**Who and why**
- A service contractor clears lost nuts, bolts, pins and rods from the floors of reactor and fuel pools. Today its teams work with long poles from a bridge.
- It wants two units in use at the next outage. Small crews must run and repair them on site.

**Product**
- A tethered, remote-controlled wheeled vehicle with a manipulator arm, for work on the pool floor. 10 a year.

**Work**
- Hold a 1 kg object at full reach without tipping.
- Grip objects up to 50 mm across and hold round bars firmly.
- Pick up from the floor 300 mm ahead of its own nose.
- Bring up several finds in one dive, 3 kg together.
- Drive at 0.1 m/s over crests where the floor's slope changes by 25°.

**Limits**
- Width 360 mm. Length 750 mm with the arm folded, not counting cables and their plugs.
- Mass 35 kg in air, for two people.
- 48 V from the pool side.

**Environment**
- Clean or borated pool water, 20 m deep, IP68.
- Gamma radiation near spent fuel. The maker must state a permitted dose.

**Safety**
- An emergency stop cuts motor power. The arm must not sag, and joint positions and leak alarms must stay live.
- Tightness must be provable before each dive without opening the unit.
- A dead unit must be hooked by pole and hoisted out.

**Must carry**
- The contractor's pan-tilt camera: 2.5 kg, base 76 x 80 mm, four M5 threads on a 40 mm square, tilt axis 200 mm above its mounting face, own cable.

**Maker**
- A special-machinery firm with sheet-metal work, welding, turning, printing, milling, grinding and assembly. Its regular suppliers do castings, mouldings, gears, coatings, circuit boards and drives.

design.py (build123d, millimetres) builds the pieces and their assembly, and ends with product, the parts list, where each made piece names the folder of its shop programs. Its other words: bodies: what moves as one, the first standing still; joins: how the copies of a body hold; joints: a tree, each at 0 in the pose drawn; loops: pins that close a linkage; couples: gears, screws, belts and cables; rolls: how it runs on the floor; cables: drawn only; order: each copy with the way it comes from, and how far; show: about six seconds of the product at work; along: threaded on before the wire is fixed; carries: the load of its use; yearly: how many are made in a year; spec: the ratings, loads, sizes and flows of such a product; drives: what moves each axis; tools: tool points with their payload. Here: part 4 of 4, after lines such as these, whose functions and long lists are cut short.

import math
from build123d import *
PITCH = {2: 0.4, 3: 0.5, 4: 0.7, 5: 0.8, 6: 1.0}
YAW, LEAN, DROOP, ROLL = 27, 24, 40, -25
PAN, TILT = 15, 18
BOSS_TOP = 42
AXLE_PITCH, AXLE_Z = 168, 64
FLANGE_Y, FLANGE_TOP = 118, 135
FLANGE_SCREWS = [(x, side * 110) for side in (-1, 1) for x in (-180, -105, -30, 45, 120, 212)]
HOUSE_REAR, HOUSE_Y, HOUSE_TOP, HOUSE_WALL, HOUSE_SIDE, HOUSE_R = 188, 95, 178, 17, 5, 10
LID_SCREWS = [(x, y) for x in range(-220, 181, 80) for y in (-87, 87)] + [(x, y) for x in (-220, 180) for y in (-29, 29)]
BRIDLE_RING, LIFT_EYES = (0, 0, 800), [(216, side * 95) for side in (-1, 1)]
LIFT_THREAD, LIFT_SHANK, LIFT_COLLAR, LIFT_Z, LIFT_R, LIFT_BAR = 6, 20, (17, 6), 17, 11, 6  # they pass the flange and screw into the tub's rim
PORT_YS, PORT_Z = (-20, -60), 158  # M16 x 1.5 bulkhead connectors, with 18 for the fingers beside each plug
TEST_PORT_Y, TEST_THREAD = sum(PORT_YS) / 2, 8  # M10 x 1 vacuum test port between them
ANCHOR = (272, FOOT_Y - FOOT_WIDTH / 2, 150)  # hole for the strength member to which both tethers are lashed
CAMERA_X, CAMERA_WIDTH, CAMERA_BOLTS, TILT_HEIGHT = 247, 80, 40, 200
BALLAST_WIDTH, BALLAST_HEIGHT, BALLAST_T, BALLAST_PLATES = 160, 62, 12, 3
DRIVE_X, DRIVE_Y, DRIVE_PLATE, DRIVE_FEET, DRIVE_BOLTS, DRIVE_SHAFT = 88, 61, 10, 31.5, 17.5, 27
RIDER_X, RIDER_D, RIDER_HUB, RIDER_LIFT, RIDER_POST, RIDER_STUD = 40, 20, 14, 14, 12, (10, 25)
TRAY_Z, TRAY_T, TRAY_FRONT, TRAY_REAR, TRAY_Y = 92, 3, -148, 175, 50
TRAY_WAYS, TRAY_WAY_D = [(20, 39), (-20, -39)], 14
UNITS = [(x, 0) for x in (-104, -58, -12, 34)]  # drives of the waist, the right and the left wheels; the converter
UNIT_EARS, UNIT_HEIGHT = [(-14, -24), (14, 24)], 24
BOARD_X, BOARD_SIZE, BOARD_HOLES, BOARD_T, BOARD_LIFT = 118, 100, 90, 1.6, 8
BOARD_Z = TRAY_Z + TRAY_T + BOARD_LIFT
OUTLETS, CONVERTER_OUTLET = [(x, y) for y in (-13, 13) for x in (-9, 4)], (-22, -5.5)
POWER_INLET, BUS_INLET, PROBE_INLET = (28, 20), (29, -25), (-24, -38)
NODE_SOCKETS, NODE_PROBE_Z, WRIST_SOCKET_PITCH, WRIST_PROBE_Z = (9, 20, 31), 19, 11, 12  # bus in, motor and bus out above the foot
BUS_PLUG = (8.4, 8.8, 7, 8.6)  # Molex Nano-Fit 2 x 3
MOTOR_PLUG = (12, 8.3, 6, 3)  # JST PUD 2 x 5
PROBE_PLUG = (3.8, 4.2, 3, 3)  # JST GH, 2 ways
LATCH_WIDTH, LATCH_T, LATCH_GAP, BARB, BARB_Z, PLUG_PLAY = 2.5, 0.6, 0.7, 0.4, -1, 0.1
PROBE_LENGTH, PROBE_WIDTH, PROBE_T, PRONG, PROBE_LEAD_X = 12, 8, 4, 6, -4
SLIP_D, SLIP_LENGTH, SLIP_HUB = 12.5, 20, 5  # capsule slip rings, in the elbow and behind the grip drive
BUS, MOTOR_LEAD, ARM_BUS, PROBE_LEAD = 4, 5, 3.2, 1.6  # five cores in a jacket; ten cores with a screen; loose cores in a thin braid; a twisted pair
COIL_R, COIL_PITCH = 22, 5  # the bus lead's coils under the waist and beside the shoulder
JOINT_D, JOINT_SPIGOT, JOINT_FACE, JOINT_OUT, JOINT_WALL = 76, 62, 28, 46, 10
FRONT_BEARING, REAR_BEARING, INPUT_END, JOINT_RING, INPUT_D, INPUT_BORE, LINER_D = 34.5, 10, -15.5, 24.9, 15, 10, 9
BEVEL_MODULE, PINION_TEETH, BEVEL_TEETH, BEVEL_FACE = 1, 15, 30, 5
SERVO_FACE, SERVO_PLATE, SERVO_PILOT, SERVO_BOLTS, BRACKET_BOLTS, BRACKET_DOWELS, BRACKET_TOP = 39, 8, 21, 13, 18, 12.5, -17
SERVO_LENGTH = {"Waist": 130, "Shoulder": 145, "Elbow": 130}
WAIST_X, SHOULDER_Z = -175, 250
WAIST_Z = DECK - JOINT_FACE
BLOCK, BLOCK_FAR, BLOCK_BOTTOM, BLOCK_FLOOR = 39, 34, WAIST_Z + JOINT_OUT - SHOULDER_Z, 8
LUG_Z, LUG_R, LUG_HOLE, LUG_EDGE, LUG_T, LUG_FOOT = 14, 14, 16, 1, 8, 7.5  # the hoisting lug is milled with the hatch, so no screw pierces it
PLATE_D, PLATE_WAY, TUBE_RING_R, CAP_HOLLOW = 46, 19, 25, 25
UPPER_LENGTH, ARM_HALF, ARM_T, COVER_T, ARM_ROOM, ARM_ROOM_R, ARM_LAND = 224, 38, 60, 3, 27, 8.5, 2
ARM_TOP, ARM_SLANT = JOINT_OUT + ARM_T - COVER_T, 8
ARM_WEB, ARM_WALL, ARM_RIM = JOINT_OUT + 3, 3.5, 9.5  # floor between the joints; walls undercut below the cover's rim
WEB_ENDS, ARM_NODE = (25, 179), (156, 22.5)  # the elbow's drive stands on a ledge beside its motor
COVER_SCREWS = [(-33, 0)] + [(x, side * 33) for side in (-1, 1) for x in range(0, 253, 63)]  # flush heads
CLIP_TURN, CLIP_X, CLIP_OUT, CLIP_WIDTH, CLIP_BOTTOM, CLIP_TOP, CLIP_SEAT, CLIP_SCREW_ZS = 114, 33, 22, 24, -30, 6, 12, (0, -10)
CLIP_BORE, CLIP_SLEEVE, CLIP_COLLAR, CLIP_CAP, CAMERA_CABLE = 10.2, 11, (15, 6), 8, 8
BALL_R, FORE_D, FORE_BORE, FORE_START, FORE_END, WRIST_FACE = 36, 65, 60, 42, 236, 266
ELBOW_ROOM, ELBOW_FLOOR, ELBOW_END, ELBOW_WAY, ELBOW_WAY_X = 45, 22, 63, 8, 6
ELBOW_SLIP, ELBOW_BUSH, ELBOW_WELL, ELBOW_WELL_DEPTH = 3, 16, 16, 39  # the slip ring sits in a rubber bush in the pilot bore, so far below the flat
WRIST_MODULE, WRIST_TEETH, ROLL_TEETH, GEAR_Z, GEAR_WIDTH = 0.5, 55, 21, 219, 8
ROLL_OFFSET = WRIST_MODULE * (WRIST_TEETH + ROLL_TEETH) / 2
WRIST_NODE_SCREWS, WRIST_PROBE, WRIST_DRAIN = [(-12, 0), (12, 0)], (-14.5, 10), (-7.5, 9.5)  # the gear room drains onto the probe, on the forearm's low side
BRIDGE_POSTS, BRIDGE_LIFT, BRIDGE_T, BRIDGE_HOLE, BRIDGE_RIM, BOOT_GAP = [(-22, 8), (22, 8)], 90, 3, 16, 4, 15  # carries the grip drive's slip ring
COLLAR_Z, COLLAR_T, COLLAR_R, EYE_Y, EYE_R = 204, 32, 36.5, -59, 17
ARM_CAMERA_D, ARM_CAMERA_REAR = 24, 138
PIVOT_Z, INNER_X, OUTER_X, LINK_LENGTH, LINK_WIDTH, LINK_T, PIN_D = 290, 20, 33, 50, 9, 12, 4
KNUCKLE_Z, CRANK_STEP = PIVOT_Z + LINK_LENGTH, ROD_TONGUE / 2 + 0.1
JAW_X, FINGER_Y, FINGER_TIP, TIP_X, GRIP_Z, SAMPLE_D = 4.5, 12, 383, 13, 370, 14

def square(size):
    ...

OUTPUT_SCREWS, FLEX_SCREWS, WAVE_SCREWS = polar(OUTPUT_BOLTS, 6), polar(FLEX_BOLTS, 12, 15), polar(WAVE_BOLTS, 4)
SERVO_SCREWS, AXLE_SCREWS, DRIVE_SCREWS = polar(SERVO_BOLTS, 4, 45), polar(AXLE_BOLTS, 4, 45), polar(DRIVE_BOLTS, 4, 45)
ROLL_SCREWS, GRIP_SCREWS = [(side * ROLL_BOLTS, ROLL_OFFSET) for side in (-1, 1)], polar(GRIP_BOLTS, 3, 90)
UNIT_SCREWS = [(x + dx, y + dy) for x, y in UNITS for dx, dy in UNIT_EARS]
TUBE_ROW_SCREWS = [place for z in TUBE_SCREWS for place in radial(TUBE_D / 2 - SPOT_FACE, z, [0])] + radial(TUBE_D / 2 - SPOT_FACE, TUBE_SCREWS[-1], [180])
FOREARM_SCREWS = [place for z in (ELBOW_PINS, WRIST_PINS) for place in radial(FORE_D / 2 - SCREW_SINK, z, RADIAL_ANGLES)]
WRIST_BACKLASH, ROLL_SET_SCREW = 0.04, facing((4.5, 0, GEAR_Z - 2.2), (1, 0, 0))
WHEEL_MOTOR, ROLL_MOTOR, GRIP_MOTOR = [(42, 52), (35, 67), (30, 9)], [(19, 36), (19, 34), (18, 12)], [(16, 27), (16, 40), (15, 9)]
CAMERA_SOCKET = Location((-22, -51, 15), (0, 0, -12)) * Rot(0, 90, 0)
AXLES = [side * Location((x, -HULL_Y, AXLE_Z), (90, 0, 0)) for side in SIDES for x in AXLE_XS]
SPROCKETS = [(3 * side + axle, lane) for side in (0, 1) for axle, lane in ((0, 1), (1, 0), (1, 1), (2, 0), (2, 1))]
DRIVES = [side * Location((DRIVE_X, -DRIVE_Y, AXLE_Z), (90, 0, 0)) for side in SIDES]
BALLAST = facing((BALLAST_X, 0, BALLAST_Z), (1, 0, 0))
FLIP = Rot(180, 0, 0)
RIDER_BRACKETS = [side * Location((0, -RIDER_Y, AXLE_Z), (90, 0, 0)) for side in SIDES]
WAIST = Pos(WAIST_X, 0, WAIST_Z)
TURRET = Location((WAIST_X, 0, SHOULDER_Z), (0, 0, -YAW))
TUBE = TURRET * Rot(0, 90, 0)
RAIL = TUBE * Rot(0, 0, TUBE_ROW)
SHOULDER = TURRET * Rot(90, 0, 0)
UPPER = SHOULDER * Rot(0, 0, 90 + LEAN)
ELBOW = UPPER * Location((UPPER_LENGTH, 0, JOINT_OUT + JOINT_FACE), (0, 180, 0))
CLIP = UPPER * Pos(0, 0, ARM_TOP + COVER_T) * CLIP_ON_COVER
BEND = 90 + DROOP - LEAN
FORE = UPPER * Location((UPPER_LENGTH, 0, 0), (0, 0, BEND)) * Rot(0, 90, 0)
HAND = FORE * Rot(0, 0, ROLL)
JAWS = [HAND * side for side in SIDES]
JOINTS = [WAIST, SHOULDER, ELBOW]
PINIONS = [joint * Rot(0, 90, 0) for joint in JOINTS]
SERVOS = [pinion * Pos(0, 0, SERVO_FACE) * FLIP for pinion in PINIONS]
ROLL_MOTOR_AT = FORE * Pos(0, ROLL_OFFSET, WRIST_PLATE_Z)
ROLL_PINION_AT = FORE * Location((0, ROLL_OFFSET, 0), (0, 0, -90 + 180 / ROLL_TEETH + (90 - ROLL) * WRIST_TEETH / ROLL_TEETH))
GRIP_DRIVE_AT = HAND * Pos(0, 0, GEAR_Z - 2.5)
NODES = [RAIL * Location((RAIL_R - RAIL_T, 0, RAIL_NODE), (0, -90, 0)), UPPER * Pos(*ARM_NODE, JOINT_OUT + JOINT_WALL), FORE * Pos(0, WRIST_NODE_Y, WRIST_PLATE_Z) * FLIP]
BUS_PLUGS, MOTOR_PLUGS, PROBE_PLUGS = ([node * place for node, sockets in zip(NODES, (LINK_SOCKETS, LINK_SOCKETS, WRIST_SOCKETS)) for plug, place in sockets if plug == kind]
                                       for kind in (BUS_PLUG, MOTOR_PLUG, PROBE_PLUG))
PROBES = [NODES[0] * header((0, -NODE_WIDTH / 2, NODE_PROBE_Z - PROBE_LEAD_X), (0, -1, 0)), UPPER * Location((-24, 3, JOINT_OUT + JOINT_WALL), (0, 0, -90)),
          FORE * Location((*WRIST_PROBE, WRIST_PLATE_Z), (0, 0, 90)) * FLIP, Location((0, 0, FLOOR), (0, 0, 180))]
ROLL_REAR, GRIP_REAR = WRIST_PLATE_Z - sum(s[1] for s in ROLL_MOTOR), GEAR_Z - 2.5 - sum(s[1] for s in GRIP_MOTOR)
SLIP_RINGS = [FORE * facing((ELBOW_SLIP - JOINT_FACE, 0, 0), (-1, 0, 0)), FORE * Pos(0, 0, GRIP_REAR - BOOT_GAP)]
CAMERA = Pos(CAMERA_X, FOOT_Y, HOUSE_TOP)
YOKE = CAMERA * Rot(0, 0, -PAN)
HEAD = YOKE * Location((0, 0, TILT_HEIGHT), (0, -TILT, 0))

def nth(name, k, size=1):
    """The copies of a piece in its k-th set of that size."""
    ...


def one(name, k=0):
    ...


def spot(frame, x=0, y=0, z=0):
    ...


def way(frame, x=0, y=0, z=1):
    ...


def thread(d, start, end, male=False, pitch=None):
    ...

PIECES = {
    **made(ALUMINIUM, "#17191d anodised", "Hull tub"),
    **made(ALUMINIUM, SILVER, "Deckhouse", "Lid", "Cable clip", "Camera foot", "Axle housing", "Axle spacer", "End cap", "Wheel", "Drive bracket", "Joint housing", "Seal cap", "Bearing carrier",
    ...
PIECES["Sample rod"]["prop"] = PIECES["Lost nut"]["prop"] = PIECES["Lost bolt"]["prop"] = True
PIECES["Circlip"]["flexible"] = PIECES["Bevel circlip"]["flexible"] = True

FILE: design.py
for name, threads in {
    "Wheel motor": [thread(4, (x, y, 0), (x, y, -8)) for x, y in DRIVE_SCREWS],
    **{f"{joint} servo": [thread(3, (x, y, 0), (x, y, -5.5)) for x, y in SERVO_SCREWS] for joint in SERVO_LENGTH},
    "Roll motor": [thread(2, (x, 0, 0), (x, 0, -4.5)) for x, _ in ROLL_SCREWS],
    "Lead screw": [thread(6, (0, 0, 4.1), (0, 0, 35.5), male=True)],
    "Motor sprocket": [thread(4, (0, 14, -5), (0, 7.8, -5))],
    "Rider stud": [thread(5, (0, 0, 0), (0, 0, RIDER_STUD[1]))],
    "Wrist drive": [thread(2, (x, y, 0), (x, y, 4.5)) for x, y in WRIST_NODE_SCREWS],
    "Lifting eye": [thread(LIFT_THREAD, (0, 0, 0), (0, 0, -LIFT_SHANK), male=True)],
    "Bridge pillar": [thread(3, (0, 0, 0), (0, 0, -5), male=True), thread(3, (0, 0, BRIDGE_LIFT), (0, 0, BRIDGE_LIFT - 7))],
    "Pillar": [thread(4, (0, 0, 0), (0, 0, -6), male=True), thread(4, (0, 0, TRAY_Z - BOSS_TOP), (0, 0, TRAY_Z - BOSS_TOP - 9))],
    "Board spacer": [thread(3, (0, 0, 0), (0, 0, -4), male=True), thread(3, (0, 0, BOARD_LIFT), (0, 0, BOARD_LIFT - 6))],
    "Tether connector": [thread(16, (0, 0, 0), (0, 0, -14), male=True, pitch=1.5)],
    "Test plug": [thread(10, (0, 0, 0), (0, 0, -TEST_THREAD), male=True, pitch=1)],
    "Tube screw": [thread(3, (0, 0, 0), (0, 0, -8), male=True)],
    "Camera base": [*[thread(5, (x, y, 0), (x, y, 10)) for x, y in square(CAMERA_BOLTS)], thread(14, spot(CAMERA_SOCKET), spot(CAMERA_SOCKET, z=-9), pitch=1)],
    "Camera plug": [thread(14, (0, 0, 0), (0, 0, -8), male=True, pitch=1)],
    "Arm camera": [thread(12, (0, 0, ARM_CAMERA_REAR + 14), (0, 0, ARM_CAMERA_REAR + 22), pitch=1)],
    "Arm camera plug": [thread(12, (0, 0, ARM_CAMERA_REAR + 14), (0, 0, ARM_CAMERA_REAR + 21), male=True, pitch=1)],
}.items():
    PIECES[name]["threads"] = threads

WHEELS = [f"{place} wheel" for place in ("left front", "left middle", "left rear", "right rear", "right middle", "right front")]
SIDE_NAMES, AXES, FINGERS = ("left", "right"), ("waist", "shoulder", "elbow"), ("right", "left")
PARENTS = ("hull", "turret", "upper arm")


def sprockets_of(axle):
    return [i for i, (k, _) in enumerate(SPROCKETS) if k == axle]


def wheel_body(k):
    return [*(one(n, k) for n in ("Axle", "Axle spacer", "Key", "Wheel", "Tyre")), *(c for n in ("Axle bearing inner", "End cap", "End screw") for c in nth(n, k, 2)),
            *(c for i in sprockets_of(k) for c in (one("Sprocket", i), one("Key", 6 + i))), *([one("Axle spacer", 6 + k // 3)] if k % 3 == 0 else [])]


def joint_fixed(k):
    return [*(one(n, k) for n in ("Joint housing", "Spigot O-ring", "Cap O-ring", "Seal cap", "Joint seal", "Crossed roller outer", "Circular spline", "Bearing carrier", "Input bearing outer")),
            *nth("Cartridge screw", k, 6), *nth("Carrier screw", k, 6), one(f"{AXES[k].title()} servo"), *nth("Servo screw", k, 4)]


def joint_output(k):
    return [*(one(n, k) for n in ("Output shaft", "Crossed roller inner", "Output O-ring", "Cable liner", "Clamp disc", "Flexspline", "Front bearing outer")),
            *nth("Flexspline screw", k, len(FLEX_SCREWS))]


def drive_plugs(k):
    return [*nth("Lead plug", k, 2), one("Motor plug", k)] if k < 2 else ["Lead plug-5", *nth("Motor plug", 1, 2)]


def arm_drive(k):
    return [one("Link drive", k) if k < 2 else "Wrist drive-1", *nth("Drive screw", k, 2), one("Leak probe", k), one("Probe plug", k), *drive_plugs(k)]


BODIES = {
    "hull": ["Hull tub-1"],
    **{name: wheel_body(k) for k, name in enumerate(WHEELS)},
    **{f"{side} drive": [one(n, k) for n in ("Wheel motor shaft", "Motor sprocket", "Sprocket set screw")] for k, side in enumerate(SIDE_NAMES)},
    **{f"{axis} input": [*(one(n, k) for n in ("Input shaft", "Shim", "Wave generator", "Input bearing inner", "Front bearing inner", "Bevel spacer", "Bevel key", "Bevel wheel", "Bevel circlip")),
                         *nth("Wave screw", k, 4)] for k, axis in enumerate(AXES)},
    **{f"{axis} motor": [one(f"{axis.title()} servo shaft"), one("Bevel pinion", k), one("Pinion pin", k)] for k, axis in enumerate(AXES)},
    "turret": [*map(one, ("Shoulder block", "Hatch O-ring", "Hatch", "Plate pin", "Motor plate", "Lead sleeve", "Tube O-ring", "Motor tube", "Harness rail", "Rail screw", "Tube cap", "Tube cap O-ring")),
               *nth("Waist screw", 0, 6), *nth("Hatch screw", 0, 4), *nth("Tube flange screw", 0, 4), *nth("Tube screw", 0, 5), *joint_output(0), *joint_fixed(1), *arm_drive(0)],
    "upper arm": ["Upper arm-1", "Cover cord-1", "Arm cover-1", "Servo bracket-2", *nth("Servo bracket screw", 1, 2), *nth("Bracket dowel", 1, 2), *nth("Shoulder screw", 0, 6),
                  *nth("Cover screw", 0, len(COVER_SCREWS)), "Cable clip-1", "Clip sleeve-1", *nth("Clip screw", 0, 2), "Clip cap-1", *nth("Clip cap screw", 0, 4),
                  "Slip ring rotor-1", *joint_output(1), *joint_fixed(2), *arm_drive(1)],
    "forearm": [*map(one, ("Elbow housing", "Forearm tube", "Wrist housing", "Gear bearing outer", "Wrist bearing outer", "Wrist seal", "Wrist plate", "Wrist dowel", "Rear bush", "Front bush",
                           "Roll motor", "Camera collar", "Arm camera", "Arm camera plug", "Camera set screw", "Slip ring bush", "Slip ring bridge", "Bridge grommet")),
                *(c for n, count in (("Sealing washer", 6), ("Elbow screw", 6), ("Forearm O-ring", 2), ("Forearm screw", 8), ("Wrist plate screw", 3),
                                     ("Roll motor screw", 2), ("Collar screw", 2), ("Slip ring stator", 2), ("Bridge pillar", 2), ("Bridge screw", 2)) for c in nth(n, 0, count)), *joint_output(2), *arm_drive(2)],
    "roll motor": ["Roll motor shaft-1", "Roll pinion-1", "Roll set screw-1"],
    "hand": ["Wrist spindle-1", "Circlip-1", "Grip drive-1", "Gripper frame-1", "Gear bearing inner-1", "Wrist bearing inner-1", *nth("Grip drive screw", 0, 3),
             *nth("Frame set screw", 0, 2), *nth("Frame pin", 0, 4), "Coupling boot-1", "Slip ring rotor-2"],
    "grip screw": ["Lead screw-1"],
    "push rod": ["Push rod-1", "Rod O-ring-1", "Rod pin-1"],
    **{f"{side} {part}": copies for k, side in enumerate(FINGERS)
       for part, copies in (("crank", [one("Bell crank", k)]), ("link", [one("Finger link", k)]), ("finger", [one("Finger", k), one("Jaw pad", k), *nth("Finger pin", k, 2)]))},
    "object": ["Sample rod-1"],
    "camera yoke": ["Camera yoke-1"],
    "camera head": ["Camera head-1"],
}

JOINS = [  # the inner rings of the 6002 and 6802 sit on j5 seats, which are drawn at nominal size and listed as pressed
    *[[one("Axle bearing outer", k), one("Axle housing", k // 2), "press"] for k in range(12)],
    *[[one("Axle bearing inner", k), one("Axle", k // 2), "press"] for k in range(12)],
    *[[one("Axle seal", k), one("Axle housing", k), "press"] for k in range(6)],
    *[[one("Tyre", k), one("Wheel", k), "glue"] for k in range(6)],
    *[[one(a, k), one(b, k), how] for k in range(3) for a, b, how in (
        ("Joint seal", "Seal cap", "press"), ("Cable liner", "Output shaft", "glue"), ("Input bearing outer", "Bearing carrier", "press"), ("Front bearing outer", "Output shaft", "press"),
        ("Input bearing inner", "Input shaft", "press"), ("Pinion pin", "Bevel pinion", "press"))],
    *[[f"{name} bearing outer-1", "Wrist housing-1", "press"] for name in ("Gear", "Wrist")],
    *[[one("Bracket dowel", k), ("Lid-1", "Upper arm-1")[k // 2], "press"] for k in range(4)],
    *[[one("Chain rider", k), one("Rider stud", k), "press"] for k in range(4)],
    *[[one("Frame pin", k), "Gripper frame-1", "press"] for k in range(4)],
    *[[one("Finger pin", k), one("Finger", k // 2), "press"] for k in range(4)],
    *[[one("Jaw pad", k), one("Finger", k), "glue"] for k in range(2)],
    ["Wrist seal-1", "Wrist housing-1", "press"], ["Lead sleeve-1", "Motor plate-1", "glue"],
    ["Slip ring bush-1", "Elbow housing-1", "press"], ["Slip ring stator-1", "Slip ring bush-1", "press"], ["Slip ring stator-2", "Bridge grommet-1", "press"],
    ["Coupling boot-1", "Grip drive-1", "press"], ["Slip ring rotor-2", "Coupling boot-1", "press"],  # shrunk on
    *[[plug, arm_drive(k)[0], "snap"] for k in range(3) for plug in (one("Probe plug", k), *drive_plugs(k))],
    ["Wrist dowel-1", "Wrist housing-1", "press"], ["Front bush-1", "Wrist housing-1", "press"], ["Rear bush-1", "Wrist plate-1", "press"],
    ["Lost nut-1", "Basket-1", "rests"], ["Lost bolt-1", "Basket-1", "rests"], ["Rod pin-1", "Push rod-1", "press"], ["Plate pin-1", "Shoulder block-1", "press"],
    ["Roll pinion-1", "Roll motor shaft-1", "glue"],  # retaining compound beside the set screw
    *[[one("End screw", k), one("Axle", k // 2), "glue"] for k in range(12)],  # threadlocker
    *[[copy, "Hull tub-1", "glue"] for copy in nth("Wear strip", 0, 2)],
    *[[one("Leak probe", k), base, "glue"] for k, base in enumerate(("Link drive-1", "Upper arm-1", "Wrist plate-1", "Hull tub-1"))],
    ["Camera collar-1", "Forearm tube-1", "clamp"],
]


def hinge(name, parent, body, frame, span=None, axis=(0, 0, 1)):
    return {"name": name, "type": "hinge", "on": parent, "moves": body, "at": spot(frame), "axis": way(frame, *axis), **({"range": span} if span else {})}


ACROSS = (0, 1, 0)
GRIP_RANGE = [-1.8, 11.9]  # jaws from shut to 60 apart
AXIS_LIST = [
    *[{**hinge(name, "hull", name, AXLES[k]), "axis": ACROSS} for k, name in enumerate(WHEELS)],
    *[{**hinge(f"{side} drive", "hull", f"{side} drive", DRIVES[k]), "axis": ACROSS} for k, side in enumerate(SIDE_NAMES)],
    hinge("waist", "hull", "turret", TURRET, [YAW - 150, YAW + 150]),
    hinge("shoulder", "turret", "upper arm", SHOULDER, [-30 - LEAN, 120 - LEAN]),
    hinge("elbow", "upper arm", "forearm", UPPER * Pos(UPPER_LENGTH, 0, 0), [-84 - BEND, 160 - BEND]),
    hinge("wrist", "forearm", "hand", FORE * Pos(0, 0, WRIST_FACE), [-180 - ROLL, 180 - ROLL]),
    {"name": "grip", "type": "slide", "on": "hand", "moves": "push rod", "at": spot(HAND, z=WRIST_FACE), "axis": way(HAND), "range": GRIP_RANGE},
    *[hinge(f"{axis} input", PARENTS[k], f"{axis} input", JOINTS[k]) for k, axis in enumerate(AXES)],
    *[hinge(f"{axis} motor", PARENTS[k], f"{axis} motor", PINIONS[k]) for k, axis in enumerate(AXES)],
    hinge("roll motor", "forearm", "roll motor", ROLL_MOTOR_AT),
    hinge("grip screw", "hand", "grip screw", GRIP_DRIVE_AT),
    *[joint for side, jaw in zip(FINGERS, JAWS) for joint in (
        hinge(f"{side} crank", "hand", f"{side} crank", jaw * Pos(INNER_X, 0, PIVOT_Z), axis=ACROSS),
        hinge(f"{side} link", "hand", f"{side} link", jaw * Pos(OUTER_X, 0, PIVOT_Z), axis=ACROSS),
        hinge(f"{side} finger", f"{side} crank", f"{side} finger", jaw * Pos(INNER_X, 0, KNUCKLE_Z), axis=ACROSS))],
    {"name": "object", "type": "slide", "on": "hand", "moves": "object", "at": spot(HAND, z=GRIP_Z), "axis": way(HAND, 0, -1, 0), "range": [0, 40], "loose": True},
    hinge("pan", "hull", "camera yoke", YOKE, [PAN - 170, PAN + 170]),
    hinge("tilt", "camera yoke", "camera head", HEAD, [TILT - 90, TILT + 90], ACROSS),
]
LOOPS = [loop for side, jaw in zip(FINGERS, JAWS) for loop in (
    {"between": [f"{side} crank", "push rod"], "type": "slot", "at": spot(jaw, z=PIVOT_Z), "axis": way(jaw, *ACROSS), "along": way(jaw, 1, 0, 0)},
    {"between": [f"{side} link", f"{side} finger"], "at": spot(jaw, OUTER_X, 0, KNUCKLE_Z), "axis": way(jaw, *ACROSS)})]
COUPLES = [
    *[couple for k, side in enumerate(SIDE_NAMES) for couple in (
        {"follows": WHEELS[3 * k + 2], "drive": f"{side} drive", "between": [one("Sprocket", 5 * k + 4), one("Motor sprocket", k)], "belt": one("Motor chain", k)},
        {"follows": WHEELS[3 * k + 1], "drive": WHEELS[3 * k + 2], "between": [one("Sprocket", 5 * k + 1), one("Sprocket", 5 * k + 3)], "belt": one("Axle chain", 2 * k)},
        {"follows": WHEELS[3 * k], "drive": WHEELS[3 * k + 1], "between": [one("Sprocket", 5 * k), one("Sprocket", 5 * k + 2)], "belt": one("Axle chain", 2 * k + 1)})],
    *[couple for k, axis in enumerate(AXES) for couple in (
        {"follows": f"{axis} input", "drive": axis, "ratio": 100 if axis == "elbow" else -100, "between": [one("Wave generator", k), one("Flexspline", k)], "unit": True},
        {"follows": f"{axis} motor", "drive": f"{axis} input", "ratio": BEVEL_TEETH / PINION_TEETH, "between": [one("Bevel pinion", k), one("Bevel wheel", k)]})],
    {"follows": "roll motor", "drive": "wrist", "ratio": -WRIST_TEETH / ROLL_TEETH, "between": ["Roll pinion-1", "Wrist spindle-1"]},
    {"follows": "grip screw", "drive": "grip", "ratio": -360 / PITCH[6], "between": ["Lead screw-1", "Push rod-1"]},
]


def driven(joint, motor, moving, rated, peak, speed, brake=False, k=0):
    return {"joint": joint, "by": [one(motor, k), one(moving, k)], "rated": rated, "peak": peak, "speed": speed, "brake": brake}


# The arm's ratings are those of the strain-wave set, which bears 27 N m at the shoulder's low input speed.
DRIVE_LIST = [
    *[driven(f"{side} drive", "Wheel motor", "Wheel motor shaft", 10, 15, 90, k=k) for k, side in enumerate(SIDE_NAMES)],
    driven("waist", "Waist servo", "Waist servo shaft", 16, 37, 30, True),
    driven("shoulder", "Shoulder servo", "Shoulder servo shaft", 27, 37, 20, True),
    driven("elbow", "Elbow servo", "Elbow servo shaft", 16, 37, 30, True),
    driven("wrist", "Roll motor", "Roll motor shaft", 2, 2.7, 60),
    driven("grip", "Grip drive", "Lead screw", 200, 315, 3),
    driven("pan", "Camera base", "Camera yoke", 2, 3, 15),
    driven("tilt", "Camera yoke", "Camera head", 2, 3, 15),
]

# ---------------------------------------------------------------- order of assembly
WORLD = Location()


def put(copies, frame=WORLD, travel=40, x=0, y=0, z=1):
    return {"put": [copies] if isinstance(copies, str) else copies, "from": way(frame, x, y, z), "travel": travel}


def under(copies, frame=WORLD, travel=40):
    return put(copies, frame, travel, z=-1)


def group(name, first, *steps):
    return {"group": name, "steps": [{"put": [first] if isinstance(first, str) else first}, *steps]}


def rings(name, k):
    return [one(f"{name} outer", k), one(f"{name} inner", k)]


def slip_ring(k):
    return [one("Slip ring stator", k), one("Slip ring rotor", k)]


def axle_steps(k):
    frame, name = AXLES[k], f"axle cartridge {k + 1}"
    return [group(name, one("Axle housing", k), put(rings("Axle bearing", 2 * k + 1), frame), under(one("Axle spacer", k), frame), under(rings("Axle bearing", 2 * k), frame),
                  put(one("Axle", k), frame, 80), put(one("Axle seal", k), frame), under(one("Axle O-ring", k), frame)),
            put(f"@{name}", frame, 60), put(nth("Axle housing screw", k, 4), frame, 20)]


def sprocket_steps(k):
    frame = AXLES[k]
    keys = [put([one("Key", 6 + i) for i in sprockets_of(k)], travel=100)]
    spacer = [under(one("Axle spacer", 6 + k // 3), frame, 30)] if k % 3 == 0 else []
    return [*spacer, *keys, *[under(one("Sprocket", i), frame, 30) for i in sprockets_of(k)], under(one("End cap", 2 * k + 1), frame, 10), under(one("End screw", 2 * k + 1), frame, 15)]


def drive_steps(k):
    frame, name = DRIVES[k], f"{SIDE_NAMES[k]} wheel drive"
    return [group(name, one("Drive bracket", k), under([one("Wheel motor", k), one("Wheel motor shaft", k)], frame), put(nth("Wheel motor screw", k, 4), frame, 20),
                  put(one("Motor sprocket", k), frame, 20), put(one("Sprocket set screw", k), travel=15)),
            put(f"@{name}", travel=100), put(nth("Drive bracket screw", k, 2), travel=100)]


def rider_steps(k):
    frame, name = RIDER_BRACKETS[k], f"{SIDE_NAMES[k]} riders"
    riders = [group(f"rider {i + 1}", one("Rider stud", i), put(one("Chain rider", i), frame, 30)) for i in (2 * k, 2 * k + 1)]
    return [*riders, group(name, one("Rider bracket", k), *[put(f"@{rider['group']}", frame, 10) for rider in riders], under(nth("Rider screw", k, 2), frame, 20)),
            put(f"@{name}", travel=100), put(nth("Rider bracket screw", k, 2), travel=100)]


def wheel_steps(k):
    frame = AXLES[k]
    return [put(one("Key", k), travel=10), group(WHEELS[k], one("Wheel", k), put(one("Tyre", k), frame, 50)), put(f"@{WHEELS[k]}", frame, 50),
            put(one("End cap", 2 * k), frame, 10), put(one("End screw", 2 * k), frame, 15)]


def cartridge_steps(k):
    frame, axis = JOINTS[k], AXES[k]
    return [group(f"{axis} output", one("Output shaft", k), under(rings("Crossed roller", k), frame, 15), under(rings("Front bearing", k), frame, 15)),
            group(f"{axis} carrier", one("Bearing carrier", k), put(rings("Input bearing", k), frame, 15)),
            group(f"{axis} wave", one("Input shaft", k), under(f"@{axis} carrier", frame, 35),  # a sleeve presses on the 6802's inner ring
                  put(one("Wave generator", k), frame, 25), put(nth("Wave screw", k, 4), frame, 25), put(one("Shim", k), frame, 10)),
            group(f"{axis} cartridge", one("Joint housing", k), put(f"@{axis} output", frame, 15), put(one("Cap O-ring", k), frame, 15), put(one("Seal cap", k), frame, 15),
                  put(one("Joint seal", k), frame, 15), under(one("Clamp disc", k), frame, 15), under(one("Flexspline", k), frame, 15),
                  under(nth("Flexspline screw", k, len(FLEX_SCREWS)), frame, 25), under(one("Circular spline", k), frame, 15), under(f"@{axis} wave", frame, 30),
                  under(nth("Carrier screw", k, 6), frame, 25), under(one("Bevel spacer", k), frame, 30), put(one("Bevel key", k), frame, 8, 0, 1, 0),
                  *(bevel_steps(k) if axis == "shoulder" else []), put(one("Cable liner", k), frame, 70), under(one("Spigot O-ring", k), frame, 45))]


def bevel_steps(k):
    return [under(one("Bevel wheel", k), JOINTS[k], 15), under(one("Bevel circlip", k), JOINTS[k], 8)]


def tucked(copy, frame, x, y):
    """Down into the upper arm, then aside to its place."""
    return {"put": [copy], "path": [[math.hypot(x, y) * v for v in way(frame, x, y, 0)], [60 * v for v in way(frame)]]}


def drive_mounting(k):
    drive, *screws = arm_drive(k)[:3]
    probe, plug = one("Leak probe", k), one("Probe plug", k)
    if k == 1:
        return [tucked(drive, UPPER, 0, -3), put(screws, UPPER, 50), tucked(probe, UPPER, 4, 0), tucked(plug, UPPER, 5, 0)]
    return [put(drive, NODES[k], 50), put(screws, FORE if k else NODES[k], 50), put(probe, PROBES[k], 10), put(plug, PROBE_PLUGS[k], 5)]


def servo_steps(k, mount, *last):
    frame, motor = SERVOS[k], f"{AXES[k].title()} servo"
    return [group(f"{AXES[k]} drive", mount, under([one(motor), one(f"{motor} shaft")], frame, 30), put(nth("Servo screw", k, 4), frame, 25), put(one("Bevel pinion", k), frame, 15),
                  put(one("Pinion pin", k), frame, 15, 1, 0, 0), *last)]


def seat_steps(k):
    return [put(f"@{AXES[k]} cartridge", JOINTS[k], 50), put(nth("Cartridge screw", k, 6), JOINTS[k], 25)]


def bracket_steps(k):
    """The bracket goes down on its dowels before the bevel wheel goes on."""
    frame = JOINTS[k]
    return [under(nth("Bracket dowel", k // 2, 2), frame, 60), under(f"@{AXES[k]} drive", frame, 60), under(nth("Servo bracket screw", k // 2, 2), frame, 60), *bevel_steps(k)]


def radial_steps(name, frame, places, first=0):
    return [put(one(name, first + i), frame * place, 15) for i, place in enumerate(places)]


def pin_step(copies, jaw):
    return put(copies, jaw, 35, 0, 1, 0)


# No plug passes a liner. A bus lead goes through on the bench with its crimped contacts bare and staggered, and they click into their housing afterwards:
#   at waist and shoulder before the cartridge is seated; the housings, 12.2 across corners, then pass the 20 pilot bores and the pinion's way,
#   where both leads are laid into the sleeve; at the elbow, the slip ring's leads go through the ball's way, and straight through the liner as the ball goes on.
# A worn lead is unpinned, and draws its successor in, guided through the hatch.
# The elbow's drive is plugged in while its motor is still in the hand. The tether connectors go in before the lid, and are plugged into the board through
# the open deck; their inner plugs pass the ports' 14.5 core. The arm comes off with the lid, by the lid's screws and two plugs.
ORDER = [
    {"put": ["Hull tub-1"]}, put(nth("Wear strip", 0, 2), travel=100),
    *[step for k in range(6) for step in axle_steps(k)],
    *[step for k in range(6) for step in sprocket_steps(k)],
    *drive_steps(0), *drive_steps(1), *rider_steps(0), *rider_steps(1),
    *[{"put": [chain], "in_place": "opened"} for chain in nth("Axle chain", 0, 4) + nth("Motor chain", 0, 2)],
    put("Leak probe-4", travel=100), put(nth("Pillar", 0, 4), travel=100),
    group("electronics", "Tray-1", put(nth("Grommet", 0, 2), travel=10), put([*nth("Servo drive", 0, 3), "Converter-1"]), put(nth("Unit screw", 0, len(UNIT_SCREWS))), put(nth("Board spacer", 0, 4))),
    put("@electronics", travel=60), put(nth("Tray screw", 0, 4)), put("Distribution board-1"), put(nth("Board screw", 0, 4)),
    *[step for k in range(6) for step in wheel_steps(k)],
    put("Tub cord-1"), put("Deckhouse-1"), put(nth("Flange screw", 0, len(FLANGE_SCREWS)), travel=70), put(nth("Lifting eye", 0, 2), travel=70),
    put("Test plug-1", WORLD, 15, 1, 0, 0), put(nth("Tether connector", 0, 2), WORLD, 60, 1, 0, 0),
    *[put(one("Ballast plate", k), BALLAST, 20) for k in range(BALLAST_PLATES)], put(nth("Ballast screw", 0, 4), BALLAST, 60),
    *[step for k in range(3) for step in cartridge_steps(k)],
    *servo_steps(0, "Servo bracket-1"), *servo_steps(2, "Servo bracket-2"),
    *servo_steps(1, "Motor plate-1", put("Harness rail-1", RAIL, 10, 1, 0, 0), under("Rail screw-1", TUBE, 15), *drive_mounting(0), put("Lead sleeve-1", TUBE, 15, 0, 1, 0)),
    group("deck", "Lid-1", *seat_steps(0), *bracket_steps(0)),
    put("Lid cord-1"), put("@deck", travel=60), put(nth("Lid screw", 0, len(LID_SCREWS))),
    put("Output O-ring-1"), put("Shoulder block-1"), put(nth("Waist screw", 0, 6), travel=100),
    *seat_steps(1), put("Plate pin-1", TUBE, 20), put("@shoulder drive", TUBE, 35), put(drive_plugs(0), BUS_PLUGS[0], 10), put("Tube O-ring-1", TUBE, 230),
    put("Motor tube-1", TUBE, 230), put(nth("Tube flange screw", 0, 4), TUBE, 20), *radial_steps("Tube screw", RAIL, TUBE_ROW_SCREWS[:3]),
    group("tube end", "Tube cap-1", under("Tube cap O-ring-1", TUBE, 10)), put("@tube end", TUBE), *radial_steps("Tube screw", RAIL, TUBE_ROW_SCREWS[3:], 3),
    group("upper link", "Upper arm-1", *drive_mounting(1), *seat_steps(2)),
    put("Output O-ring-2", UPPER), put("@upper link", UPPER), put(nth("Shoulder screw", 0, 6), UPPER, 70),
    tucked("Lead plug-3", UPPER, -10, 0), tucked("Motor plug-2", UPPER, -10, 0), *bracket_steps(2),
    put("Hatch O-ring-1"), put("Hatch-1"), put(nth("Hatch screw", 0, 4)),
    group("elbow ball", "Elbow housing-1", put("Slip ring bush-1", SLIP_RINGS[0], 25), put(slip_ring(0), SLIP_RINGS[0], 30)),
    put("Output O-ring-3", ELBOW), put("@elbow ball", ELBOW), put(nth("Sealing washer", 0, 6), ELBOW), put(nth("Elbow screw", 0, 6), ELBOW, 80),
    put("Forearm O-ring-1", FORE), put("Forearm tube-1", FORE), *radial_steps("Forearm screw", FORE, FOREARM_SCREWS[:4]),
    group("spindle", "Wrist spindle-1", under(["Grip drive-1", "Lead screw-1"], FORE), under(nth("Grip drive screw", 0, 3), FORE, 15),
          under("Coupling boot-1", FORE, 15), under(slip_ring(1), FORE, 15)),
    group("bridge", "Slip ring bridge-1", put("Bridge grommet-1", FORE, 10)),
    group("roll drive", "Wrist plate-1", put("Rear bush-1", FORE, 10), under(["Roll motor-1", "Roll motor shaft-1"], FORE, 25), put(nth("Roll motor screw", 0, 2), FORE, 20),
          put("Roll pinion-1", FORE, 20), put("Roll set screw-1", ROLL_PINION_AT * ROLL_SET_SCREW, 6), *drive_mounting(2)),
    group("rod", "Push rod-1", under("Rod O-ring-1", FORE)),
    group("wrist", "Wrist housing-1", under(["Front bush-1", "Wrist dowel-1"], FORE), under(rings("Gear bearing", 0), FORE), put(rings("Wrist bearing", 0), FORE), under("@spindle", FORE, 80),
          put("Circlip-1", FORE), put("Wrist seal-1", FORE), under("@roll drive", FORE, 135), under(nth("Wrist plate screw", 0, 3), FORE, 20), under("Forearm O-ring-2", FORE, 125),
          put("@rod", FORE, 60), under(drive_plugs(2)[1:], FORE, 10), under(nth("Bridge pillar", 0, 2), FORE, 20), under("@bridge", FORE, 25), under(nth("Bridge screw", 0, 2), FORE, 15),
          under("Lead plug-5", FORE, 10)),
    put("@wrist", FORE, 140), *radial_steps("Forearm screw", FORE, FOREARM_SCREWS[4:], 4),
    tucked("Lead plug-4", UPPER, -10, 0), put("Cover cord-1", UPPER), put("Arm cover-1", UPPER), put(nth("Cover screw", 0, len(COVER_SCREWS)), UPPER),
    group("arm camera", "Camera collar-1", under("Arm camera-1", FORE), under("Arm camera plug-1", FORE), put("Camera set screw-1", FORE, 10, 0, -1, 0)),
    put("@arm camera", FORE, 180), put(nth("Collar screw", 0, 2), FORE, 30, 0, 1, 0),
    put("Gripper frame-1", HAND), *[pin_step(one("Frame set screw", k), jaw) for k, jaw in enumerate(JAWS)],
    *[put(one("Bell crank", k), HAND, 50) for k in range(2)], put(nth("Finger link", 0, 2), HAND),
    pin_step(nth("Frame pin", 0, 4), HAND), pin_step("Rod pin-1", HAND),
    *[step for k, side in enumerate(FINGERS) for step in (group(f"{side} jaw", one("Finger", k), put(one("Jaw pad", k), JAWS[k], 10, -1, 0, 0)), put(f"@{side} jaw", HAND))],
    pin_step(nth("Finger pin", 0, 4), HAND),
    put("Cable clip-1", UPPER, 20), put(nth("Clip screw", 0, 2), UPPER), put("Clip sleeve-1", UPPER, 20), put("Clip cap-1", UPPER, 20), put(nth("Clip cap screw", 0, 4), UPPER, 25),
    group("main camera", "Camera foot-1", put(["Camera base-1", "Camera yoke-1", "Camera head-1"]), under(nth("Camera screw", 0, 4))),
    put("@main camera", travel=60), put(nth("Foot screw", 0, 4), WORLD, 100, 1, 0, 0),
    put(["Camera plug-1", "Plug sleeve-1"], CAMERA * CAMERA_SOCKET),
    put("Basket-1", WORLD, 10, -1, 0, 0), {"put": nth("Basket screw", 0, 4), "path": [[-20, 0, 0], [0, 0, 50]]},
    put(["Lost nut-1", "Lost bolt-1"], travel=70), put("Sample rod-1", HAND, 40, 0, -1, 0),
]

# ---------------------------------------------------------------- cables


def cable(d, *runs, finish="black rubber"):
    """Straight legs between corners, bent at a little over three diameters. A run is a body, its frame and corners in that frame."""
    corners = [(body, Vector(spot(frame, *p))) for body, frame, *points in runs for p in points]
    legs = [(b - a).normalized() for (_, a), (_, b) in zip(corners, corners[1:])]
    through = [(*corners[0], legs[0])]
    for (body, p), before, after in zip(corners[1:], legs, legs[1:]):
        back = 3.2 * d * math.tan(math.radians(before.get_angle(after)) / 2)
        through += [(body, p - before * back, before), (body, p + after * back, after)] if back > 0.05 else [(body, p, after)]
    through.append((*corners[-1], legs[-1]))
    return {"d": d, "finish": finish, "through": [[body, [round(v, 2) for v in p], [round(v, 4) for v in heading]] for body, p, heading in through]}


def trailing(d, *runs):
    """A cable that floats in a smooth curve through the points."""
    points = [(body, Vector(spot(frame, *p))) for body, frame, *spots in runs for p in spots]
    legs = [(b - a).normalized() for (_, a), (_, b) in zip(points, points[1:])]
    headings = [legs[0], *[(a + b).normalized() for a, b in zip(legs, legs[1:])], legs[-1]]
    return {"d": d, "finish": "black rubber", "through": [[body, [round(v, 2) for v in p], [round(v, 4) for v in h]] for (body, p), h in zip(points, headings)]}


def coil(body, frame, turns):
    """A bus lead that leaves the frame's axis, flares out and winds about it. It ends on the frame's +x side, heading along +y."""
    flare, start, course = math.pi * COIL_R / 2, frame * Rot(0, 0, -360 * turns), []
    for lean in map(math.radians, range(0, 90, 15)):
        a = math.pi * (1 - math.cos(lean))
        course.append((start, (COIL_R / 2 * (1 - math.cos(a)), -COIL_R / 2 * math.sin(a), flare * math.sin(lean)), (math.sin(a) * math.sin(lean), -math.cos(a) * math.sin(lean), math.cos(lean))))
    for a in range(0, round(360 * turns) + 1, 45):
        course.append((start * Rot(0, 0, a), (COIL_R, 0, flare + COIL_PITCH * a / 360), (0, 2 * math.pi * COIL_R, COIL_PITCH)))
    return {"through": [[body, spot(place, *point), way(place, *heading)] for place, point, heading in course]}


def from_coil(body, frame, turns, straight):
    """The first leg after a coil."""
    top = math.pi * COIL_R / 2 + COIL_PITCH * turns
    return (body, frame, (COIL_R, 0, top), (COIL_R, straight, top))


def joined(first, *rest):
    """Lengths of one cable, each beginning where the last ends."""
    return {**first, "through": first["through"] + [point for length in rest for point in length["through"][1:]]}


UNIT_TOP, PLUG_TOP, PORT_X = TRAY_Z + TRAY_T + UNIT_HEIGHT, BOARD_Z + BOARD_T + 9, HOUSE_REAR - HOUSE_WALL - 4
WAIST_DRIVE, RIGHT_DRIVE, LEFT_DRIVE, CONVERTER = UNITS
# The coils give the waist's 150 degrees each way 530 of free lead, and the shoulder's 75 degrees 320: under 300 degrees a metre. The first also lets the lid lift clear of the plugs.
WAIST_COIL, SHOULDER_COIL = ("hull", WAIST * Pos(0, 0, INPUT_END - 4) * FLIP, 3), ("upper arm", UPPER * Location((0, 0, JOINT_OUT + 6), (0, 0, -45)), 1.5)
FORE_COIL = ("forearm", FORE * Location((0, 0, 38), (0, 0, -90)), 1)  # pays out until the wrist stands clear of the tube, where it is plugged in
OVER_SERVO, BY_SERVO, BY_WALL = ARM_TOP - 3, ARM_BUS / 2, ARM_HALF - ARM_WALL - 3  # height in the upper arm; half the distance of two leads in the motor tube; the probe's lead in the upper arm
SHOULDER_REAR, ELBOW_REAR, WAIST_REAR = (SERVO_FACE + SERVO_LENGTH[joint] for joint in ("Shoulder", "Elbow", "Waist"))
LOW_LEAD = JOINT_OUT + JOINT_WALL + NODE_SOCKETS[0]
SPLICE = ((176, -468, 9), (251, -544, 9))


def inlet(at_board, z):
    """Down from that height into a socket of the board."""
    return [(BOARD_X + at_board[0], at_board[1], z), (BOARD_X + at_board[0], at_board[1], PLUG_TOP)]


def from_unit(unit, x, y, z):
    """Up from a socket of a unit on the tray to that height above it."""
    return [(unit[0] + x, y, UNIT_TOP), (unit[0] + x, y, UNIT_TOP + z)]


def supply_lead(outlet, unit, y, z):
    return cable(BUS, ("hull", WORLD, *from_unit(unit, 10, y, z), *inlet(outlet, UNIT_TOP + z)), finish="grey plastic")


def wheel_lead(k, unit):
    side = 1 - 2 * k
    (x, y), motor = TRAY_WAYS[k], (side * (DRIVE_X - WHEEL_MOTOR[1][0] / 2), side * 50, AXLE_Z)
    return cable(MOTOR_LEAD, ("hull", WORLD, *from_unit(unit, -10, side * 12, 17), (x + 1.5 * side, y, UNIT_TOP + 17), (x + 1.5 * side, y, AXLE_Z), (motor[0] - side * 15, *motor[1:]), motor))


def into_plug(body, place, plug, straight):
    """The last leg of a lead, into a plug in the arm."""
    return (body, place * Pos(0, -(BARB + LATCH_T + LATCH_GAP) / 2, plug[3]), (0, 0, straight), (0, 0, 0))


def out_of_plug(body, place, plug, straight):
    body, frame, *points = into_plug(body, place, plug, straight)
    return (body, frame, *points[::-1])


def from_probe(body, k, height=PROBE_T + 5.5):
    return (body, PROBES[k], (PROBE_LEAD_X, 0, PROBE_T), (PROBE_LEAD_X, 0, height))


def from_stator(k, straight):
    return ("forearm", SLIP_RINGS[k], (0, 0, -SLIP_LENGTH), (0, 0, -SLIP_LENGTH - straight))


def bus_lead(*runs):
    return cable(ARM_BUS, *runs, finish="grey plastic")


# Rails: power, 48 V 20 A from the console's isolated supply, through its 15 A fuse, latching stop button and contactor, the 2.5 mm2 power tether and the 10 A fuse F1.
#          Each outlet has a fuse of its own: wheels 3 A (F11, F13), arm 4 A (F12), waist 2 A (F14), so a fault in the arm leaves the wheels running.
#        standby, 48 V from a second isolated supply, limited to 2 A and fused 2 A in the console, through a 0.5 mm2 pair of the CAN tether and the 1 A fuse F2
#          to the isolated converter (0.7 A) and the leak amplifier. Its return meets the power return nowhere, so it carries no motor current.
#        24 V 1.2 A from the converter to the logic and encoders of all drives.
#        CAN runs at 250 kbit/s and is ended on the board; the console's isolated port takes its reference through 100 ohm.
# Each drive is limited to the current of its joint's peak torque, and has one lead to its motor, encoder and brake.
#   On the tray: wheels 2 x 2.2 A, waist 1.4 A and brake 0.1 A. In the arm, in a chain on one bus lead: shoulder 1 A and brake 0.1 A, in the motor tube;
#   elbow 1.4 A and brake 0.1 A, in the upper arm; wrist and gripper 0.3 A each, in the forearm. That is 3.2 A, and 3.5 A with the logic in the return.
#   The bus lead has ETFE cores: 48 V and 0 V of 0.5 mm2 on 6.5 A contacts; 24 V and the CAN pair of 0.14 mm2.
#   The elbow's slip ring has four 2 A ways each for 48 V and 0 V, two for 24 V and two for CAN; at 5 rpm its sleeved lead turns the rotor.
#   The wrist's slip ring carries the grip motor and its encoder; a boot couples its rotor to the grip drive.
# The hull's leak probe works the board's amplifier and a core of the CAN tether. Each probe in the arm is read by the analogue input of the drive beside it and reported by CAN.
# The stop button takes the power rail off, which drops all three spring brakes; the standby rail feeds no motor, and keeps positions, CAN and the leak alarms on.
# Waist, shoulder, elbow and wrist know their angles at power-up from absolute multi-turn encoders, zeroed once at assembly; the gripper finds its zero by closing.
# Each camera has its own cable and controller, so the video stays on during a stop.
CABLES = [
    cable(5, ("hull", WORLD, (PORT_X, PORT_YS[0], PORT_Z), (BOARD_X + POWER_INLET[0], PORT_YS[0], PORT_Z), *inlet(POWER_INLET, PLUG_TOP + 20)), finish="red plastic"),
    cable(4, ("hull", WORLD, (PORT_X, PORT_YS[1], PORT_Z), (BOARD_X + BUS_INLET[0], PORT_YS[1], PORT_Z), *inlet(BUS_INLET, PLUG_TOP + 10)), finish="violet plastic"),
    supply_lead(CONVERTER_OUTLET, CONVERTER, -2, 13), supply_lead(OUTLETS[0], LEFT_DRIVE, -4, 18), supply_lead(OUTLETS[2], RIGHT_DRIVE, 3, 13), supply_lead(OUTLETS[3], WAIST_DRIVE, -2, 18),
    cable(PROBE_LEAD, from_probe("hull", 3), ("hull", WORLD, (TRAY_WAYS[1][0] + 3, TRAY_WAYS[1][1], 70), (TRAY_WAYS[1][0] + 3, TRAY_WAYS[1][1], UNIT_TOP + 4),
              *inlet(PROBE_INLET, UNIT_TOP + 4)), finish="white plastic"),
    wheel_lead(0, LEFT_DRIVE), wheel_lead(1, RIGHT_DRIVE),
    cable(MOTOR_LEAD, ("hull", WORLD, *from_unit(WAIST_DRIVE, -10, 12, 17), (-70, 36, UNIT_TOP + 21), (20, 36, WAIST_Z), (20, 0, WAIST_Z), (WAIST_X + WAIST_REAR, 0, WAIST_Z))),
    joined(bus_lead(out_of_plug("turret", BUS_PLUGS[1], BUS_PLUG, 9),
                    ("turret", TURRET, (SHOULDER_REAR + 9, PLATE_WAY - 1, -BY_SERVO), (SERVO_FACE + 5, PLATE_WAY, -BY_SERVO), (17, PLATE_WAY, -BY_SERVO), (0, 0, BLOCK_BOTTOM + 12), (0, 0, BLOCK_BOTTOM)),
                    (*WAIST_COIL[:2], (0, 0, 0))),
           coil(*WAIST_COIL), bus_lead(from_coil(*WAIST_COIL, 40), ("hull", WORLD, (WAIST_X + COIL_R, -40, UNIT_TOP + 23), *inlet(OUTLETS[1], UNIT_TOP + 23)))),
    cable(MOTOR_LEAD, ("turret", RAIL, (0, 10, SHOULDER_REAR), (0, 10, SHOULDER_REAR + 8)), into_plug("turret", MOTOR_PLUGS[0], MOTOR_PLUG, 12)),
    joined(bus_lead(out_of_plug("turret", BUS_PLUGS[0], BUS_PLUG, 9),
                    ("turret", TURRET, (SHOULDER_REAR + 6, PLATE_WAY - 1, BY_SERVO), (SERVO_FACE + 5, PLATE_WAY, BY_SERVO), (21, PLATE_WAY, BY_SERVO), (0, 26, 0), (0, 0, 0)),
                    (*SHOULDER_COIL[:2], (0, 0, 0))),
           coil(*SHOULDER_COIL), bus_lead(from_coil(*SHOULDER_COIL, 18), ("upper arm", UPPER, (28, ARM_NODE[1], LOW_LEAD)), into_plug("upper arm", BUS_PLUGS[2], BUS_PLUG, 20))),
    cable(MOTOR_LEAD, ("upper arm", ELBOW, (ELBOW_REAR, -11, 0), (ELBOW_REAR + 18, -11, 0)), into_plug("upper arm", MOTOR_PLUGS[1], MOTOR_PLUG, 103)),
    bus_lead(out_of_plug("upper arm", BUS_PLUGS[3], BUS_PLUG, 50), ("upper arm", UPPER, (84, 0, OVER_SERVO), (UPPER_LENGTH, 0, OVER_SERVO)), ("upper arm", SLIP_RINGS[0], (0, 0, SLIP_HUB))),
    joined(bus_lead(from_stator(0, ELBOW_WAY_X + JOINT_FACE - ELBOW_SLIP - SLIP_LENGTH), ("forearm", FORE, (ELBOW_WAY_X, 0, ELBOW_FLOOR)), (*FORE_COIL[:2], (0, 0, -4), (0, 0, 0))),
           coil(*FORE_COIL), bus_lead(from_coil(*FORE_COIL, 14), ("forearm", FORE, (0, -17, 130)), into_plug("forearm", BUS_PLUGS[4], BUS_PLUG, 12))),
    cable(4, ("forearm", FORE, (0, ROLL_OFFSET, ROLL_REAR), (0, ROLL_OFFSET, ROLL_REAR - 30)), into_plug("forearm", MOTOR_PLUGS[2], MOTOR_PLUG, 83)),
    cable(ARM_BUS, from_stator(1, 22), ("forearm", FORE, (-14, -16, 83.5), (-14, -16, 130)), into_plug("forearm", MOTOR_PLUGS[3], MOTOR_PLUG, 15)),
    cable(PROBE_LEAD, from_probe("turret", 0), ("turret", NODES[0], (21.5, -15, NODE_PROBE_Z)), into_plug("turret", PROBE_PLUGS[0], PROBE_PLUG, 5.5), finish="white plastic"),
    cable(PROBE_LEAD, from_probe("upper arm", 1), ("upper arm", UPPER, (-10, BY_WALL - 3, LOW_LEAD), (20, BY_WALL, LOW_LEAD), (ARM_NODE[0] + 22, BY_WALL, LOW_LEAD)),
          into_plug("upper arm", PROBE_PLUGS[1], PROBE_PLUG, 6), finish="white plastic"),
    cable(PROBE_LEAD, from_probe("forearm", 2, WRIST_PROBE_Z), into_plug("forearm", PROBE_PLUGS[2], PROBE_PLUG, 2), finish="white plastic"),
    trailing(10, ("hull", CAMERA * CAMERA_SOCKET, (0, 0, 190), (0, 0, 215)), ("hull", WORLD, (530, -98, 200), (618, -128, 185), (805, -205, 130), (980, -350, 80))),
    trailing(10, ("hull", WORLD, (HOUSE_REAR + 80, PORT_YS[0], PORT_Z), (323, PORT_YS[0], PORT_Z), (387, -20, 148), (456, -72, 120), (547, -136, 90), (665, -252, 50), (756, -360, 20), (852, -468, 5))),
    trailing(10, ("hull", WORLD, (HOUSE_REAR + 80, PORT_YS[1], PORT_Z), (295, PORT_YS[1], PORT_Z), (355, -58, 142), (455, -92, 112), (541, -146, 86), (657, -261, 48), (748, -368, 20), (844, -476, 5))),
    trailing(2.5, ("hull", Pos(*ANCHOR), (0, 12, 0), (0, 0, 0), (0, -3, 0), (14, -8, 2), (40, -10, 4))),  # the tether's strength member
    trailing(CAMERA_CABLE, ("forearm", FORE, (0, EYE_Y, ARM_CAMERA_REAR - 10), (0, EYE_Y, ARM_CAMERA_REAR - 30)),
             ("upper arm", Pos(0, 0, -SHOULDER_Z) * TURRET, (-150, -10, 471), (-104, -40, 500), (-62, -68, 503), (-26, -92, 478), (2, -112, 412)),
             ("upper arm", CLIP, (-12, -CLIP_OUT + 6, 95), (0, -CLIP_OUT, CLIP_TOP + 24), (0, -CLIP_OUT, CLIP_TOP + 6), (0, -CLIP_OUT, CLIP_BOTTOM + 10), (0, -CLIP_OUT, CLIP_BOTTOM)),
             ("hull", WORLD, (-198, -136, 180), (-164, -146, 144), (-112, -144, 118), (-84, -144, 70), (-76, -162, 40), (-44, -191, 22), (-5, -234, 4), (53, -322, 4), (111, -397, 4), SPLICE[0])),
    trailing(18, ("hull", WORLD, *SPLICE)),
    trailing(CAMERA_CABLE, ("hull", WORLD, SPLICE[1], (345, -649, 4), (454, -761, 4))),
]

SHOW = [
    (120, -25, 12, 0, 0, 0, 0, 0, 1),
    (120, -25, 18, -20, 48, -40, 115, 0, 1.3),
    (120, -25, 18, -20, 48, -40, 115, 10, 0.5),
    (120, -25, 18, -20, 48, -40, 115, 0, 0.5),
    (120, 0, 0, 10, -10, 10, 70, 0, 1),
    (120, 20, 10, 42, -36, 46, 130, 0, 1),
    (120, 20, 10, 42, -30, 52, 130, 0, 0.3),
    (120, 20, 10, 42, -25, 54, 130, 0, 0.3),
    (120, 20, 10, 42, -25, 54, 130, 1.5, 0.4),
]

# Twice the weight, for the snatch of the hoist, as the bridle's legs share it
HOIST = [("Hatch-1", spot(TURRET, z=BLOCK + LUG_Z + LUG_HOLE / 2), 350),
         *[(one("Lifting eye", k), [x, y, FLANGE_TOP + LIFT_Z + LIFT_R - LIFT_BAR / 2], 160) for k, (x, y) in enumerate(LIFT_EYES)]]

product = {
    "name": "Reactor-pool retrieval robot",
    "yearly": 10,
    "pieces": PIECES,
    "bodies": BODIES,
    "joins": JOINS,
    "joints": AXIS_LIST,
    "loops": LOOPS,
    "couples": COUPLES,
    "drives": DRIVE_LIST,
    "tools": [{"on": "Gripper frame-1", "at": spot(HAND, z=GRIP_Z), "payload_kg": 1}],
    "rolls": {"along": [-1, 0, 0], "wheels": [[name, one("Tyre", k)] for k, name in enumerate(WHEELS)]},
    "cables": CABLES,
    "carries": [{"on": ["Basket-1"], "newtons": 30}],
    "order": ORDER,
    "show": [{"move": dict(zip(("roll", "pan", "tilt", *AXES, "wrist", "grip"), pose)), "seconds": seconds} for *pose, seconds in SHOW],
    "spec": {"grams": 25500, "volts": 48, "ip": 68,
             "loads": [{"on": copy, "newtons": newtons, "way": way(WORLD, *(Vector(BRIDLE_RING) - Vector(point))), "at": point} for copy, point, newtons in HOIST]},
}
